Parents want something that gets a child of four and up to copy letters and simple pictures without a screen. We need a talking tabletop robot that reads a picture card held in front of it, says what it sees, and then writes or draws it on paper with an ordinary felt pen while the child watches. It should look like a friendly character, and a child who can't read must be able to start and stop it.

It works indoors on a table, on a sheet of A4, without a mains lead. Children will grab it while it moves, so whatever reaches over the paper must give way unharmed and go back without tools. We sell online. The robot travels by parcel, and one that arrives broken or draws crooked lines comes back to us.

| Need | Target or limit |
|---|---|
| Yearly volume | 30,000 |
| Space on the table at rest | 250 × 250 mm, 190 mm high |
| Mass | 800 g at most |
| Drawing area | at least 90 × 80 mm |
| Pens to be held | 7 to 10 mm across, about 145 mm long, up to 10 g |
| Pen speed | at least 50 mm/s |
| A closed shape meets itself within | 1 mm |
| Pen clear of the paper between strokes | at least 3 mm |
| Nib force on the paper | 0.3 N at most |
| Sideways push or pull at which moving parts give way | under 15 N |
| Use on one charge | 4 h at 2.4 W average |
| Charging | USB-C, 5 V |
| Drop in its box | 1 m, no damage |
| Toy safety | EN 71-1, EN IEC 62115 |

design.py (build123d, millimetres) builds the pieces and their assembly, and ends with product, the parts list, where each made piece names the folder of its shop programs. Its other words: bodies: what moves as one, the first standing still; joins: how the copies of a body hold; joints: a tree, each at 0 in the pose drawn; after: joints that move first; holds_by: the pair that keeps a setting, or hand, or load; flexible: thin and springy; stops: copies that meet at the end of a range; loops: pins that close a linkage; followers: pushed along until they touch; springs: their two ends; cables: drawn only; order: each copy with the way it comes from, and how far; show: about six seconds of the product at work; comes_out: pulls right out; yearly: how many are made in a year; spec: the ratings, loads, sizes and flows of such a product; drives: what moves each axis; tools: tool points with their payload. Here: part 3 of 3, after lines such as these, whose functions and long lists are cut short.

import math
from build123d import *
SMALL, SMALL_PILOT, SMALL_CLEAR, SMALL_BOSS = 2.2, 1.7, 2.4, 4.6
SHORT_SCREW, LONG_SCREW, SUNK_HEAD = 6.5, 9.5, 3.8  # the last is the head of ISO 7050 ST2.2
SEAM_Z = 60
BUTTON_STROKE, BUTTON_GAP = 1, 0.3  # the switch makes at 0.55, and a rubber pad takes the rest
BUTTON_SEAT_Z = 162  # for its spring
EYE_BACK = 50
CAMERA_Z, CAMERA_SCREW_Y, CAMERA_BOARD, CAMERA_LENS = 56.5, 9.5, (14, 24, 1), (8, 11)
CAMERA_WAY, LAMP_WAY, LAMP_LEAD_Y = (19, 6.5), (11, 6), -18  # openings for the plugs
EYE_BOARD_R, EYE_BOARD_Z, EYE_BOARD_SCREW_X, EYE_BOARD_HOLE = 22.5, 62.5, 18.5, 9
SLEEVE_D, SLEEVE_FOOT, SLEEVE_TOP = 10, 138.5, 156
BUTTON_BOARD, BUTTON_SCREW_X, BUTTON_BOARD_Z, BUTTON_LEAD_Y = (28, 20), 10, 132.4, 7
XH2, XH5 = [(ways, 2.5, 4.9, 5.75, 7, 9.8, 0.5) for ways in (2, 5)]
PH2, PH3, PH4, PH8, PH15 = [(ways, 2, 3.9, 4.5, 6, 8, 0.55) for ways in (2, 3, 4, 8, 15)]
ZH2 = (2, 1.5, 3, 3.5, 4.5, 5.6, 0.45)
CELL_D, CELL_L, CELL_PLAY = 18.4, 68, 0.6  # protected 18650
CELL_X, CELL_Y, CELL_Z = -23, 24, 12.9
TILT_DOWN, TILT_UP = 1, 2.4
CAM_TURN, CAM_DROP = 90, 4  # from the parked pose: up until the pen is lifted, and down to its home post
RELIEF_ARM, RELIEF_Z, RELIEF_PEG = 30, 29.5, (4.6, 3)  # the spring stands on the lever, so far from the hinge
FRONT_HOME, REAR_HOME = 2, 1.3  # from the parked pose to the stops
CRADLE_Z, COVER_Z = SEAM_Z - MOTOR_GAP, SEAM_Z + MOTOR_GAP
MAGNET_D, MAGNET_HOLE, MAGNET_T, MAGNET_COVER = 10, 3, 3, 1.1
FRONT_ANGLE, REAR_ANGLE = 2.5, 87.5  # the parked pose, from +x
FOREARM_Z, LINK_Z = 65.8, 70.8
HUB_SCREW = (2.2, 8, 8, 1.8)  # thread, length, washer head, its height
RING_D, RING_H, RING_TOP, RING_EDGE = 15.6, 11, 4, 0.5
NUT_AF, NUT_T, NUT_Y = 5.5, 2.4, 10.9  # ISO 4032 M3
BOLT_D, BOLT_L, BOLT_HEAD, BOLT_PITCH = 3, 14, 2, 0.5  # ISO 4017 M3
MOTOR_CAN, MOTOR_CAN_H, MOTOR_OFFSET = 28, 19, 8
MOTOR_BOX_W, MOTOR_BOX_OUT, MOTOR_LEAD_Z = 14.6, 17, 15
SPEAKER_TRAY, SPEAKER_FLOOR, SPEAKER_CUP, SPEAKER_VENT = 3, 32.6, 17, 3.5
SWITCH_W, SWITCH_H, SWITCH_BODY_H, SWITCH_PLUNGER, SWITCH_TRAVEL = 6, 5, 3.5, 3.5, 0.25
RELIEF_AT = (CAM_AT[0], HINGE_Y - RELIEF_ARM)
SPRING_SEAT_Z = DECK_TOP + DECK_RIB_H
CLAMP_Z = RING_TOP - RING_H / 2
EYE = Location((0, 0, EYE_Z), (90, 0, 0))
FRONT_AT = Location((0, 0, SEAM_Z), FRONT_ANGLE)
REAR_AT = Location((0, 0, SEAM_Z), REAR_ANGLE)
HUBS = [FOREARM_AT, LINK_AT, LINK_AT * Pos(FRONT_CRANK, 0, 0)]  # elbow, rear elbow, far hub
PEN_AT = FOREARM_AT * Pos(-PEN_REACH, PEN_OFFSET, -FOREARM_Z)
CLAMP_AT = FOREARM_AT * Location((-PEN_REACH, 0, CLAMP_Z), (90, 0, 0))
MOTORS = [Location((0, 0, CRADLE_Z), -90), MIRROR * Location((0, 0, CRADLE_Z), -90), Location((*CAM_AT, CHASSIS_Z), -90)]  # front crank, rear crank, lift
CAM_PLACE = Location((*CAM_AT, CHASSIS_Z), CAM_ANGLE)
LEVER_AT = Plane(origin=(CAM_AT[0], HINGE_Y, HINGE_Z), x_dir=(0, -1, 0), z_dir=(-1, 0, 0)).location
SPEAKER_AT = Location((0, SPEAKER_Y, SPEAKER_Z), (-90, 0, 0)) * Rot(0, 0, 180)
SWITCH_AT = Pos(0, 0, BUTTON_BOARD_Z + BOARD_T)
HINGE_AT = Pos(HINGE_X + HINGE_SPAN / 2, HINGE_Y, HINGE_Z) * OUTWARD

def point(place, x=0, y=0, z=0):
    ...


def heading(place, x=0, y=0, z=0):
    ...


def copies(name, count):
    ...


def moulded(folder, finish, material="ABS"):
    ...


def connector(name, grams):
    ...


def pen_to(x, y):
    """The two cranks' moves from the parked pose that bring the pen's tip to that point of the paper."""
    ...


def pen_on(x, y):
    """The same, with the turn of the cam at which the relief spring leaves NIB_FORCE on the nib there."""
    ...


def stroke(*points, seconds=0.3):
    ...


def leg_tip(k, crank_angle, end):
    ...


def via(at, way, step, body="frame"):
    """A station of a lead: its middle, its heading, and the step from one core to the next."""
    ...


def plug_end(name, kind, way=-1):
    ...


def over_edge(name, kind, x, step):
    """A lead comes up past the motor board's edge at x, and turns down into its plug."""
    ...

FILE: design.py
def motor_end(body, k):
    return via(point(MOTORS[k], 0, -MOTOR_OFFSET - MOTOR_BOX_OUT, -MOTOR_LEAD_Z), heading(MOTORS[k], y=-1), MOTOR_RIBBON, body)


def tapping(name, grams, material, length):
    return {"bought": name, "material": material, "finish": material, "grams": grams, "threads": [{"male": True, "d": SMALL, "pitch": -1, "from": [0, 0, length[0]], "to": [0, 0, -length[1]]}]}


def lead(cores, *stations):
    """Wires side by side; cores: their diameter, then each one's colour."""
    d, *colours = cores
    return [{"d": d, "finish": f"{colour} plastic",
             "through": [[body, [round(a + (k - (len(colours) - 1) / 2) * s, 2) for a, s in zip(at, step)], list(way)] for body, at, way, step in stations]}
            for k, colour in enumerate(colours)]


MOTOR_WIRES = (1, "blue", "pink", "yellow", "orange", "red")
HARNESS_WIRES = (1, "red", "black", "orange", *["grey"] * 12)
HARNESS_FOLD = ((-34, 107, (-1, 0, -0.6)), (-41, 105, (-1, 0, 0)), (-51, 105, (-1, 0, 0)), (-55, 101, (0, 0, -1)), (-51, 97, (1, 0, 0)), (-43, 97, (1, 0, 0)), (-39, 93, (0, 0, -1)), (-43, 89, (-1, 0, 0)),
                (-52, 89, (-1, 0, 0)), (-56, 85, (0, 0, -1)), (-52, 81, (1, 0, 0)), (-42, 80, (1, 0, -0.3)), (-37, 73, (0, 0, -1)))  # x, z, heading
MOTOR_RIBBON, PAIR, CROSS_PAIR, PADS = (0, -1.3, 0), (1.6, 0, 0), (0, 1.6, 0), (3.6, 0, 0)  # steps between cores
GREEN, WHITE, NATURAL = "#86c01e plastic", "#f1f0f7 plastic", "#e6e6e2 plastic"
STEPPER = "small geared stepper 5 V, 1:64, can 28 mm, shaft 5 mm"
SPEAKER = "small loudspeaker 40 x 5.5, 8 ohm, 1 W"
BEARING = "ball bearing 6700 ZZ, 10 x 15 x 4"
SWITCH = "SMD tact switch 6 mm square, 5 high, 2.6 N, 12 V 50 mA"
UP, DOWN, FRONT, BACK, LEFT, RIGHT = [0, 0, 1], [0, 0, -1], [0, -1, 0], [0, 1, 0], [-1, 0, 0], [1, 0, 0]
FRONT_WAY, REAR_WAY = heading(FRONT_AT, x=1), heading(REAR_AT, x=1)
CRANKS = ((1, "front", FRONT_WAY), (2, "rear", REAR_WAY))
MAIN_HEADERS = [f"{name} socket-1" for name in ("Lead", "Button", "Lamp", "Harness", "Camera")]
STEPPER_DRIVE = {"rated": 0.03, "peak": 0.034, "speed": 90, "brake": False}  # torque at drawing speed, pull-in torque, top speed
PEN_UP = {"move": {"lift cam": CAM_TURN}, "seconds": 1}

NIB_FORCE, RELIEF_RATE = 0.15, 0.73  # N, N/mm
WEIGHT_MOMENT = (57, 43, 16)  # N mm about the hinge: with both cranks along x, and what each adds when it points forward

product = {
    "name": "Drawing and writing robot",
    "yearly": 30000,
    "pieces": {
        "Base": moulded("base", GREEN),
        "Hood": moulded("hood", WHITE),
        "Slot rim": moulded("slot_rim", GREEN),
        "Button": moulded("button", GREEN),
        "Head frame": moulded("head_frame", NATURAL),
        "Eye housing": moulded("eye_housing", GREEN),
        "Eye bezel": moulded("eye_bezel", GREEN),
        "Eye window": moulded("eye_window", "#fffbe2 plastic", "PC"),
        "Eye diffuser": moulded("eye_diffuser", "white plastic", "PC"),  # opal
        "Speaker clamp": moulded("speaker_clamp", NATURAL),
        "Chassis": moulded("chassis", NATURAL),
        "Lift cam": moulded("lift_cam", "white plastic", "acetal (POM)"),
        "Lift lever": moulded("lift_lever", NATURAL),
        "Cradle": moulded("cradle", WHITE),
        "Cradle cover": moulded("cradle_cover", WHITE),
        "Inner crank": moulded("inner_crank", WHITE),
        "Coupling collar": moulded("coupling_collar", GREEN),
        "Magnet cap": moulded("magnet_cap", GREEN),
        "Front crank": moulded("front_crank", GREEN),
        "Rear crank": moulded("rear_crank", GREEN),
        "Forearm": moulded("forearm", GREEN),
        "Link": moulded("link", GREEN),
        "Hub cap": moulded("hub_cap", GREEN),
        "Thumbscrew knob": moulded("thumbscrew_knob", WHITE),
        "Hub bush": {"folder": "hub_bush", "material": "brass C360", "finish": "brass"},
        "Foot": {"folder": "foot", "material": "rubber EPDM", "finish": "grey rubber"},
        "Button pad": {"folder": "button_pad", "material": "rubber EPDM", "finish": "grey rubber"},
        "Speaker seal": {"folder": "speaker_seal", "material": "foam", "finish": "black foam"},
        "Lens seal": {"folder": "lens_seal", "material": "foam", "finish": "black foam"},
        "Cell pad": {"folder": "cell_pad", "material": "foam", "finish": "black foam"},
        "Button spring": {"folder": "button_spring", "material": "stainless steel 304", "finish": "stainless steel"},
        "Relief spring": {"folder": "relief_spring", "material": "stainless steel 304", "finish": "stainless steel"},
        "Front crank spring": {"folder": "front_crank_spring", "material": "stainless spring steel 301", "finish": "stainless steel"},
        "Rear crank spring": {"folder": "rear_crank_spring", "material": "stainless spring steel 301", "finish": "stainless steel"},
        "Main board": {"folder": "main_board", "material": "FR4", "finish": "green"},
        "Button board": {"folder": "button_board", "material": "FR4", "finish": "green"},
        "Lamp board": {"folder": "lamp_board", "material": "FR4", "finish": "white"},
        "Charge board": {"folder": "charge_board", "material": "FR4", "finish": "green"},
        "Motor board": {"folder": "motor_board", "material": "FR4", "finish": "green"},
        "Stepper": {"bought": STEPPER, "material": "zinc steel", "finish": "zinc steel", "grams": 38},
        "Stepper wire cover": {"bought": STEPPER, "material": "ABS", "finish": "blue plastic", "grams": 1},
        "Stepper shaft": {"bought": STEPPER, "material": "steel", "finish": "steel", "grams": 2},
        "Speaker basket": {"bought": SPEAKER, "material": "zinc steel", "finish": "zinc steel", "grams": 10.3},
        "Speaker cone": {"bought": SPEAKER, "material": "polyester film", "finish": "black", "grams": 0.32, "flexible": True},
        "Speaker gasket": {"bought": SPEAKER, "material": "grey board", "finish": "grey", "grams": 0.18},
        "Speaker terminals": {"bought": SPEAKER, "material": "epoxy board with solder pads", "finish": "green", "grams": 0.07},
        "Tactile switch": {"bought": SWITCH, "material": "PA6", "finish": "black plastic", "grams": 0.25},
        "Switch plunger": {"bought": SWITCH, "material": "acetal (POM)", "finish": "grey plastic", "grams": 0.03},
        "Camera": {"bought": "fixed-focus VGA camera module, serial output, 3.3 V 0.1 W, with 8-way lead", "material": "PC", "finish": "black plastic", "grams": 3},
        "Cell": {"bought": "lithium-ion cell 18650, 3.7 V 2600 mAh, with protection board, thermistor and 3-way lead", "material": "steel", "finish": "blue plastic", "grams": 48},
        "Pen": {"bought": "fibre-tip pen, hexagonal, 7 x 145", "material": "PP", "finish": "#16161e plastic", "grams": 6},
        "Motor socket": connector("JST XH header, 5-way, 3 A", 0.6),
        "Motor plug": connector("JST XH plug, 5-way, 3 A", 0.4),
        "Lead socket": connector("JST PH header, 2-way, 2 A", 0.2),
        "Lead plug": connector("JST PH plug, 2-way, 2 A", 0.1),
        "Button socket": connector("JST ZH header, 2-way, 1 A", 0.1),
        "Button plug": connector("JST ZH plug, 2-way, 1 A", 0.05),
        "Lamp socket": connector("JST PH header, 4-way, 2 A", 0.35),
        "Lamp plug": connector("JST PH plug, 4-way, 2 A", 0.2),
        "Supply socket": connector("JST XH header, 2-way, 3 A", 0.3),
        "Supply plug": connector("JST XH plug, 2-way, 3 A", 0.2),
        "Harness socket": connector("JST PH header, 15-way, 2 A", 1.1),
        "Harness plug": connector("JST PH plug, 15-way, 2 A", 0.7),
        "Camera socket": connector("JST PH header, 8-way, 2 A", 0.6),
        "Camera plug": connector("JST PH plug, 8-way, 2 A", 0.4),
        "Cell socket": connector("JST PH header, 3-way, 2 A", 0.3),
        "Cell plug": connector("JST PH plug, 3-way, 2 A", 0.2),
        "Magnet": {"bought": "ring magnet 10 x 3 x 3, magnetised along, neodymium N42", "material": "neodymium", "finish": "nickel", "grams": 1.6},
        "Bearing outer ring": {"bought": BEARING, "material": "bearing steel 100Cr6", "finish": "steel", "grams": 1.2},
        "Bearing inner ring": {"bought": BEARING, "material": "bearing steel 100Cr6", "finish": "steel", "grams": 0.7},
        "Hinge pin": {"bought": "ISO2338 3x65"},
        "Pin retainer": {"bought": "push-on retaining washer for a 3 mm shaft, 9.7 x 1.3", "material": "spring steel", "finish": "blackened steel", "grams": 0.12},
        "Centre pin": {"bought": "grooved pin 3 x 12, half-length grooves, steel, ISO 8745", "material": "steel", "finish": "steel", "grams": 0.65},
        "Clamp nut": {"bought": "ISO4032 M3"},
        "Clamp bolt": {"bought": "ISO4017 M3x14"},
        **{f"{name} screw": tapping("washer-head tapping screw 2.2 x 8, head 8", 0.5, "zinc steel", (0, HUB_SCREW[1])) for name in ("Hub", "Limit")},
        "Magnet screw": tapping("countersunk tapping screw 2.2 x 9.5, stainless, ISO 7050", 0.25, "stainless steel", (-MAGNET_COVER, LONG_SCREW)),
        "Motor screw": {"bought": "TAPPING 3.5x9.5"},
        "Bezel screw": {"bought": "TAPPING 2.2x9.5"},
        **{f"{name} screw": {"bought": "TAPPING 2.9x9.5"} for name in ("Body", "Chassis", "Cover", "Frame", "Eye")},
        **{f"{name} screw": {"bought": "TAPPING 2.2x6.5"} for name in ("Main board", "Button board", "Charge board", "Motor board", "Lamp board", "Camera", "Speaker")},
    },
    "bodies": {
        "frame": ["Base-1"],
        "cradle": ["Cradle-1", "Cradle cover-1", *copies("Stepper", 2), *copies("Stepper wire cover", 2), *copies("Motor screw", 4), *copies("Cover screw", 4), *copies("Bearing outer ring", 2),
                   "Front crank spring-1", "Rear crank spring-1"],
        "front crank": ["Inner crank-1", "Stepper shaft-1", "Bearing inner ring-1", "Centre pin-1", "Coupling collar-1", "Magnet-1", "Magnet-2", "Magnet screw-1", "Magnet screw-2", "Magnet cap-1",
                        "Front crank-1", "Hub bush-1", "Hub screw-1"],
        "rear crank": ["Inner crank-2", "Stepper shaft-2", "Bearing inner ring-2", "Coupling collar-2", "Magnet-3", "Magnet-4", "Magnet screw-3", "Magnet screw-4", "Magnet cap-2",
                       "Rear crank-1", "Hub bush-2", "Hub screw-2"],
        "forearm": ["Forearm-1", "Hub cap-1", "Hub bush-3", "Hub screw-3", "Clamp nut-1"],
        "pen": ["Pen-1"],
        "link": ["Link-1", "Hub cap-2", "Hub cap-3"],
        "thumbscrew": ["Clamp bolt-1", "Thumbscrew knob-1"],
        "cam": ["Lift cam-1", "Stepper shaft-3"],
        "lever": ["Lift lever-1"],
        "button": ["Button-1", "Button pad-1"],
        "plunger": ["Switch plunger-1"],
    },
    "joins": [
        ["Slot rim-1", "Base-1", "glue"], ["Slot rim-2", "Hood-1", "glue"], ["Cell pad-1", "Chassis-1", "glue"], ["Button pad-1", "Button-1", "glue"], ["Speaker seal-1", "Speaker clamp-1", "glue"],
        ["Lens seal-1", "Eye window-1", "glue"], *[[name, "Base-1", "glue"] for name in copies("Foot", 4)],
        ["Hinge pin-1", "Chassis-1", "press"], *[[name, "Hinge pin-1", "press"] for name in copies("Pin retainer", 2)], ["Lift cam-1", "Stepper shaft-3", "press"],
        *[[f"Inner crank-{k}", f"{name}-{k}", "press"] for name in ("Stepper shaft", "Bearing inner ring") for k in (1, 2)], ["Centre pin-1", "Inner crank-1", "press"],
        ["Bearing outer ring-1", "Cradle-1", "press"], ["Bearing outer ring-2", "Cradle cover-1", "press"],
        # the magnets don't touch: they pull with 5.2 N through two walls, and the crank seats on the nose's flats; front and rear pair have opposite poles outward
        ["Magnet-1", "Magnet-2", "magnet"], ["Magnet-3", "Magnet-4", "magnet"],
        ["Hub bush-1", "Front crank-1", "press"], ["Hub bush-2", "Rear crank-1", "press"], ["Hub bush-3", "Forearm-1", "press"],
        ["Hub cap-1", "Forearm-1", "glue"], ["Hub cap-2", "Link-1", "glue"], ["Hub cap-3", "Link-1", "glue"], ["Clamp nut-1", "Forearm-1", "glue"],
        ["Thumbscrew knob-1", "Clamp bolt-1", "overmould"],
        ["Tactile switch-1", "Button board-1", "solder"], ["Cell socket-1", "Charge board-1", "solder"], ["Supply socket-1", "Charge board-1", "solder"],
        *[[name, "Main board-1", "solder"] for name in MAIN_HEADERS],
        *[[name, "Motor board-1", "solder"] for name in (*copies("Motor socket", 3), "Supply socket-2", "Harness socket-2")],
        *[[f"{kind} plug-{k + 1}", f"{kind} socket-{k + 1}", "press"] for kind, count in (("Motor", 3), ("Lead", 1), ("Button", 1), ("Lamp", 1), ("Supply", 2), ("Harness", 2), ("Camera", 1), ("Cell", 1)) for k in range(count)],
    ],
    "joints": [
        {"name": "lift cam", "type": "hinge", "on": "frame", "moves": "cam", "at": point(CAM_PLACE), "axis": UP, "range": [-CAM_DROP, CAM_TURN]},
        {"name": "lift lever", "type": "hinge", "on": "frame", "moves": "lever", "at": point(LEVER_AT), "axis": LEFT, "range": [-0.3, 7.7]},
        # at 0 the nib stands on the paper; without a pen the cradle sinks to the limit post's shoulder, and where the arm is light the spring lifts it before the lever's tip does
        {"name": "pen lift", "type": "hinge", "on": "frame", "moves": "cradle", "at": point(HINGE_AT), "axis": LEFT, "range": [0, TILT_UP]},
        # the controller keeps 46 to 140 degrees between the two cranks, so each reaches its ends only with the other's help
        # to home, both run anticlockwise together: whichever stops first, the angle between them only moves toward the 84 degrees between their stops
        {"name": "front crank", "type": "hinge", "on": "cradle", "moves": "front crank", "at": [0, 0, SEAM_Z], "axis": UP, "range": [-91, FRONT_HOME], "after": {"rear crank": -37}},
        {"name": "rear crank", "type": "hinge", "on": "cradle", "moves": "rear crank", "at": [0, 0, SEAM_Z], "axis": UP, "range": [-105, REAR_HOME], "after": {"front crank": -54}},
        {"name": "elbow", "type": "hinge", "on": "front crank", "moves": "forearm", "at": point(HUBS[0]), "axis": UP},
        {"name": "rear elbow", "type": "hinge", "on": "rear crank", "moves": "link", "at": point(HUBS[1]), "axis": UP},
        {"name": "thumbscrew", "type": "screw", "on": "forearm", "moves": "thumbscrew", "at": point(CLAMP_AT, z=NUT_Y), "axis": heading(CLAMP_AT, z=1), "pitch": BOLT_PITCH, "range": [0, 17 * 360], "comes_out": True},
        {"name": "pen", "type": "slide", "on": "forearm", "moves": "pen", "at": point(PEN_AT, z=FOREARM_Z + CLAMP_Z), "axis": UP, "range": [0, FOREARM_Z + RING_TOP + 1], "comes_out": True,
         "after": {"thumbscrew": 360}, "holds_by": ["Clamp bolt-1", "Pen-1"]},
        {"name": "button", "type": "slide", "on": "frame", "moves": "button", "at": [0, 0, SLEEVE_TOP], "axis": DOWN, "range": [0, BUTTON_STROKE]},
        {"name": "switch", "type": "slide", "on": "frame", "moves": "plunger", "at": point(SWITCH_AT, z=SWITCH_H), "axis": DOWN, "range": [0, SWITCH_TRAVEL]},
    ],
    "loops": [{"between": ["link", "forearm"], "at": point(HUBS[2]), "axis": UP}],
    "followers": [{"joint": "lift lever", "between": ["Lift lever-1", "Lift cam-1"], "toward": -1},
                  {"joint": "pen lift", "between": ["Cradle-1", "Lift lever-1"], "toward": -1},
                  {"joint": "switch", "between": ["Switch plunger-1", "Button pad-1"], "toward": -1}],
    "stops": [{"joint": "button", "at": 0, "between": ["Button-1", "Hood-1"]},
              {"joint": "button", "at": BUTTON_STROKE, "between": ["Button-1", "Head frame-1"]},
              {"joint": "front crank", "at": FRONT_HOME, "between": ["Inner crank-1", "Cradle-1"]},
              {"joint": "rear crank", "at": REAR_HOME, "between": ["Inner crank-2", "Cradle-1"]},
              {"joint": "pen lift", "at": TILT_UP, "between": ["Cradle-1", "Limit screw-1"]},
              {"joint": "thumbscrew", "at": 0, "between": ["Clamp bolt-1", "Pen-1"]}],
    "springs": [{"copy": "Button spring-1", "from": ["frame", [0, 0, SPRING_SEAT_Z]], "to": ["button", [0, 0, BUTTON_SEAT_Z]]},
                {"copy": "Relief spring-1", "from": ["lever", [*RELIEF_AT, RELIEF_Z]], "to": ["cradle", [*RELIEF_AT, CRADLE_Z]]},
                {"copy": "Front crank spring-1", "from": ["cradle", leg_tip(0, FRONT_ANGLE, 0)], "to": ["front crank", leg_tip(0, FRONT_ANGLE, 1)]},
                {"copy": "Rear crank spring-1", "from": ["cradle", leg_tip(1, REAR_ANGLE, 0)], "to": ["rear crank", leg_tip(1, REAR_ANGLE, 1)]}],
    "drives": [{"joint": "front crank", "by": ["Stepper-1", "Stepper shaft-1"], **STEPPER_DRIVE},
               {"joint": "rear crank", "by": ["Stepper-2", "Stepper shaft-2"], **STEPPER_DRIVE},
               {"joint": "lift cam", "by": ["Stepper-3", "Stepper shaft-3"], **STEPPER_DRIVE}],
    "tools": [{"on": "Pen-1", "at": point(PEN_AT), "payload_kg": 0.01}],
    # Rails: USB 5 V 1 A feeds the 0.8 A charger on the charge board; the cell (3.7 V, 2.6 Ah) feeds the main board through a 2 A fuse, the supply lead, the motor board and the harness.
    # On the main board a load switch and a step-up converter give 5 V 0.8 A for motors, lamp and amplifier, and a regulator 3.3 V 0.2 A for processor, flash and camera.
    # Front crank, rear crank and lift stepper (5 V, 0.2 A each): one DRV777 driver array each, the harness, the motor board, five-core lead with XH plug. They have no brake or encoder.
    # Camera (3.3 V, 30 mA): the processor's serial port, eight-core lead. Lamp (four LEDs, 5 V 40 mA): a transistor, two-core lead. Speaker (8 ohm, 1 W): the class D amplifier, two-core lead.
    # Button: pulls the processor's wake-up input high, two-core lead; a press while it draws opens the load switch and so cuts all three drives.
    # No two plugs on the main board are alike: speaker PH 2-way, button ZH 2-way, lamp PH 4-way (on its middle ways), camera PH 8-way, harness PH 15-way.
    "cables": [
        *lead(MOTOR_WIRES, motor_end("cradle", 0), via((-31, 1, 34), UP, MOTOR_RIBBON), via((-28, 5, 43.5), (1, 0.5, 1), MOTOR_RIBBON), *over_edge("front", XH5, -22, MOTOR_RIBBON)),
        *lead(MOTOR_WIRES, motor_end("cradle", 1), via((-33, -1, 85), DOWN, MOTOR_RIBBON), via((-30.5, -6, 74), (0.2, -0.4, -1), MOTOR_RIBBON), plug_end("rear", XH5)),
        *lead(MOTOR_WIRES, motor_end("frame", 2), via((-33, -27, 10), (-1, 0, 0.2), MOTOR_RIBBON), via((-44, -27, 22), UP, MOTOR_RIBBON), *over_edge("lift", XH5, -44, MOTOR_RIBBON)),
        *lead((1.3, "red", "black"), plug_end("output", XH2, way=1), via((-8, 48, 29), (-1, 0.6, 0.5), (0, 2, 0)), via((-18, 54, 31), LEFT, CROSS_PAIR), via((-34, 48, 32), (-1, -0.7, 0), (-0.9, 1.3, 0)),
              via((-43, 35, 35), (-0.3, -1, 0.5), (-1.6, 0, 0)), via((-44, 27, 44), (0, -0.3, 1), (-1.2, -1.2, 0)), *over_edge("supply", XH2, -44, (0, -1.6, 0))),
        # the harness is creased to fold between the two inner legs; drawn out, it lets the head stand 70 higher while its lower plug goes in
        *lead(HARNESS_WIRES, plug_end("head", PH15, way=1), *[via((x, 0, z), way, (0, -1.25, 0)) for x, z, way in HARNESS_FOLD], plug_end("base", PH15)),
        *lead((1, "red", "white", "black"), via((CELL_X + CELL_L, CELL_Y + 3, CELL_Z + 5), RIGHT, (0, 0, 1.3)), via((49.3, 31.5, 18.5), (-0.15, 1, 0), (0, 0, 1.3)), via((38, 44.5, 19.5), (-1, 0.9, 0.1), (0, 0, 1.3)),
              via((25, 49, 25), (-0.6, -0.2, 1), (1.2, 0, 0.7)), via((21.5, 44, 29), FRONT, PAIR), plug_end("cell", PH3)),
        *lead((0.8, "red", *["grey"] * 7), via(point(EYE, z=CAMERA_Z), BACK, (1.25, 0, 0)), via((0, -44, 107), (0, 1, -0.2), (1.25, 0, 0)), via((0, -36, 106), BACK, PAIR), plug_end("camera", PH8)),
        *lead((1, "yellow", "black"), via(point(EYE, 0, LAMP_LEAD_Y, EYE_BOARD_Z), BACK, PADS), via(point(EYE, 0, LAMP_LEAD_Y, EYE_BACK - 2), BACK, PAIR), via((14, -33, 101), (0.6, 0.5, 1), PAIR), plug_end("lamp", PH4)),
        *lead((1, "red", "black"), via(point(SPEAKER_AT, 0, -(SPEAKER_FLOOR + SPEAKER_CUP) / 4, -SPEAKER_TRAY - 1.1), FRONT, PADS), via((7, 37, 102), (0.5, -1, 0.3), PAIR), plug_end("speaker", PH2)),
        *lead((0.9, "blue", "black"), via((0, BUTTON_LEAD_Y, BUTTON_BOARD_Z), DOWN, PADS), via((4, 14, 128), (0.6, 1, 0), PAIR), via((20, 32, 128.5), (0.2, 1, 0), PAIR),
              via((22, 38.5, 120), DOWN, PAIR), via((22, 33.5, 109), FRONT, PAIR), plug_end("button", ZH2)),
    ],
    "order": [
        *[{"group": f"{name} collar", "steps": [{"put": [f"Coupling collar-{k}"]}, {"put": [f"Magnet-{2 * k - 1}"], "from": [-v for v in way], "travel": 10}]} for k, name, way in CRANKS],
        *[{"group": f"{name} stub", "steps": [{"put": [f"Inner crank-{k}"]}, {"put": [f"@{name} collar"], "from": way, "travel": 10}, {"put": [f"Magnet screw-{2 * k - 1}"], "from": way, "travel": 15}]}
          for k, name, way in CRANKS],
        # each torsion spring is wound on a mandrel and pushed off it between its plate's two pegs; the crank comes down 2 degrees past the parked pose, clear of the leg, and takes it over as it turns back
        {"group": "cover", "steps": [
            {"put": ["Cradle cover-1"]},
            {"put": ["Bearing outer ring-2", "Bearing inner ring-2"], "from": DOWN, "travel": 15},
            {"put": ["Stepper-2", "Stepper wire cover-2", "Stepper shaft-2"], "from": UP, "travel": 20},
            {"put": ["Motor screw-3", "Motor screw-4"], "from": UP, "travel": 30},
            {"put": ["Rear crank spring-1"], "from": DOWN, "travel": 15},
            {"put": ["@rear stub"], "from": DOWN, "travel": 20}]},
        {"group": "cradle", "steps": [
            {"put": ["Cradle-1"]},
            {"put": ["Bearing outer ring-1", "Bearing inner ring-1"], "from": UP, "travel": 35},
            {"put": ["Stepper-1", "Stepper wire cover-1", "Stepper shaft-1"], "from": DOWN, "travel": 30},
            {"put": ["Motor screw-1", "Motor screw-2"], "from": DOWN, "travel": 30},
            {"put": ["Front crank spring-1"], "from": UP, "travel": 35},
            {"put": ["@front stub"], "from": UP, "travel": 35},
            {"put": ["Centre pin-1"], "from": UP, "travel": 25},
            {"put": ["@cover"], "from": UP, "travel": 30},
            {"put": copies("Cover screw", 4), "from": UP, "travel": 30}]},
        {"group": "junction", "steps": [{"put": ["Motor board-1"]}, {"put": [*copies("Motor socket", 3), "Supply socket-2", "Harness socket-2"], "from": UP, "travel": 10}]},
        {"group": "drive", "steps": [
            {"put": ["Chassis-1"]},
            {"put": ["Stepper-3", "Stepper wire cover-3", "Stepper shaft-3"], "from": DOWN, "travel": 20},
            {"put": ["Motor screw-5", "Motor screw-6"], "from": DOWN, "travel": 30},
            {"put": ["Lift cam-1"], "from": UP, "travel": 30},
            {"put": ["Cell pad-1"], "from": DOWN, "travel": 20},
            {"put": ["@junction"], "from": UP, "travel": 10},
            {"put": copies("Motor board screw", 2), "from": UP, "travel": 20},
            {"put": ["Lift lever-1"], "from": UP, "travel": 30},
            {"put": ["Relief spring-1"], "from": UP, "travel": 30},
            {"put": ["@cradle"], "from": UP, "travel": 45},
            {"put": ["Hinge pin-1"], "from": RIGHT, "travel": 80},
            {"put": ["Pin retainer-1"], "from": LEFT, "travel": 30},
            {"put": ["Pin retainer-2"], "from": RIGHT, "travel": 25},
            {"put": ["Limit screw-1"], "from": UP, "travel": 45},
            {"put": copies("Motor plug", 3), "from": UP, "travel": 12}]},
        {"group": "charger", "steps": [{"put": ["Charge board-1"]}, {"put": ["Cell socket-1", "Supply socket-1"], "from": UP, "travel": 10}]},
        {"group": "switch", "steps": [{"put": ["Button board-1"]}, {"put": ["Tactile switch-1", "Switch plunger-1"], "from": UP, "travel": 10}]},
        {"group": "controller", "steps": [{"put": ["Main board-1"]}, {"put": MAIN_HEADERS, "from": DOWN, "travel": 10}]},
        {"group": "window", "steps": [{"put": ["Eye window-1"]}, {"put": ["Lens seal-1"], "from": BACK, "travel": 10}]},
        {"group": "eye", "steps": [
            {"put": ["Eye housing-1"]},
            {"put": ["Camera-1"], "from": FRONT, "travel": 20},
            {"put": copies("Camera screw", 2), "from": FRONT, "travel": 25},
            {"put": ["Lamp board-1"], "from": FRONT, "travel": 15},
            {"put": copies("Lamp board screw", 2), "from": FRONT, "travel": 20},
            {"put": ["Eye diffuser-1"], "from": FRONT, "travel": 15},
            {"put": ["@window"], "from": FRONT, "travel": 15},
            {"put": ["Eye bezel-1"], "from": FRONT, "travel": 25},
            {"put": copies("Bezel screw", 2), "from": BACK, "travel": 30}]},
        {"group": "clamp", "steps": [{"put": ["Speaker clamp-1"]}, {"put": ["Speaker seal-1"], "from": FRONT, "travel": 10}]},
        {"group": "frame", "steps": [
            {"put": ["Head frame-1"]},
            {"put": ["Speaker basket-1", "Speaker cone-1", "Speaker gasket-1", "Speaker terminals-1"], "from": BACK, "travel": 15},
            {"put": ["@clamp"], "from": BACK, "travel": 15},
            {"put": copies("Speaker screw", 2), "from": BACK, "travel": 15},
            {"put": ["@switch"], "from": DOWN, "travel": 75},
            {"put": copies("Button board screw", 2), "from": DOWN, "travel": 75},
            {"put": ["@controller"], "from": DOWN, "travel": 60},
            {"put": copies("Main board screw", 4), "from": DOWN, "travel": 65},
            {"put": ["Lead plug-1", "Button plug-1", "Harness plug-1"], "from": DOWN, "travel": 12}]},
        {"group": "head", "steps": [
            {"put": ["Hood-1"]},
            {"put": ["Button-1"], "from": DOWN, "travel": 115},
            {"put": ["Button pad-1"], "from": DOWN, "travel": 85},
            {"put": ["Button spring-1"], "from": DOWN, "travel": 110},
            {"put": ["@frame"], "from": DOWN, "travel": 100},
            {"put": copies("Frame screw", 4), "from": DOWN, "travel": 100},
            {"put": ["Slot rim-2"], "from": DOWN, "travel": 20},
            {"put": ["@eye"], "from": FRONT, "travel": 40},
            {"put": copies("Eye screw", 2), "from": DOWN, "travel": 85},
            {"put": ["Lamp plug-1", "Camera plug-1"], "from": DOWN, "travel": 12}]},
        *[{"group": f"{name} arm", "steps": [{"put": [f"{name.capitalize()} crank-1"]}, {"put": [f"Hub bush-{k}"], "from": UP, "travel": 15},
                                             *[{"put": [copy], "from": [-v for v in way], "travel": 20} for copy in (f"Magnet-{2 * k}", f"Magnet cap-{k}", f"Magnet screw-{2 * k}")]]} for k, name, way in CRANKS],
        {"group": "forearm", "steps": [{"put": ["Forearm-1"]}, {"put": ["Hub bush-3"], "from": UP, "travel": 15}]},
        # the knob is moulded over the bolt's head, not pushed on
        {"group": "thumbscrew", "steps": [{"put": ["Clamp bolt-1"]}, {"put": ["Thumbscrew knob-1"], "from": heading(CLAMP_AT, z=1), "travel": 10}]},
        {"put": ["Base-1"]},
        {"put": copies("Foot", 4), "from": DOWN, "travel": 10},
        {"put": ["Slot rim-1"], "from": UP, "travel": 30},
        {"put": ["@charger"], "from": UP, "travel": 70},
        {"put": copies("Charge board screw", 2), "from": UP, "travel": 70},
        {"put": ["Cell-1"], "from": UP, "travel": 70},
        {"put": ["Cell plug-1", "Supply plug-1"], "from": UP, "travel": 12},
        {"put": ["@drive"], "from": UP, "travel": 70},
        {"put": copies("Chassis screw", 4), "from": UP, "travel": 70},
        # the harness hangs from the head, which is held above the base while this plug goes in
        {"put": ["Supply plug-2", "Harness plug-2"], "from": UP, "travel": 12},
        {"put": ["@head"], "from": UP, "travel": 40},
        {"put": copies("Body screw", 4), "from": DOWN, "travel": 80},
        {"put": ["@front arm"], "from": FRONT_WAY, "travel": 15},
        {"put": ["@rear arm"], "from": REAR_WAY, "travel": 15},
        {"put": ["@forearm"], "from": UP, "travel": 15},
        {"put": ["Link-1"], "from": UP, "travel": 15},
        {"put": copies("Hub screw", 3), "from": UP, "travel": 15},
        {"put": copies("Hub cap", 3), "from": UP, "travel": 10},
        {"put": ["Clamp nut-1"], "from": UP, "travel": 12},
        {"put": ["Pen-1"], "from": UP, "travel": 75},
        {"put": ["@thumbscrew"], "from": heading(CLAMP_AT, z=1), "travel": 15},
    ],
    "show": [{"move": {"button": BUTTON_STROKE}, "seconds": 0.2}, {"move": {"button": 0}, "light": True, "seconds": 0.2}, PEN_UP,
             {"move": pen_to(-30, -180), "seconds": 1.2}, {"move": pen_on(-30, -180), "seconds": 0.7}, *stroke((-20, -157), (-10, -133), (0, -110), (10, -133), (20, -157), (30, -180), seconds=0.25), PEN_UP,
             {"move": pen_to(-20, -157), "seconds": 0.4}, {"move": pen_on(-20, -157), "seconds": 0.7}, *stroke((0, -157), (20, -157), seconds=0.2), PEN_UP,
             {"move": {"front crank": 0, "rear crank": 0}, "seconds": 1}, {"move": {"lift cam": 0}, "seconds": 1}],
    "spec": {"grams": 580,
             "volts": 3.7, "watts": 2.4, "run_hours": 4},
}
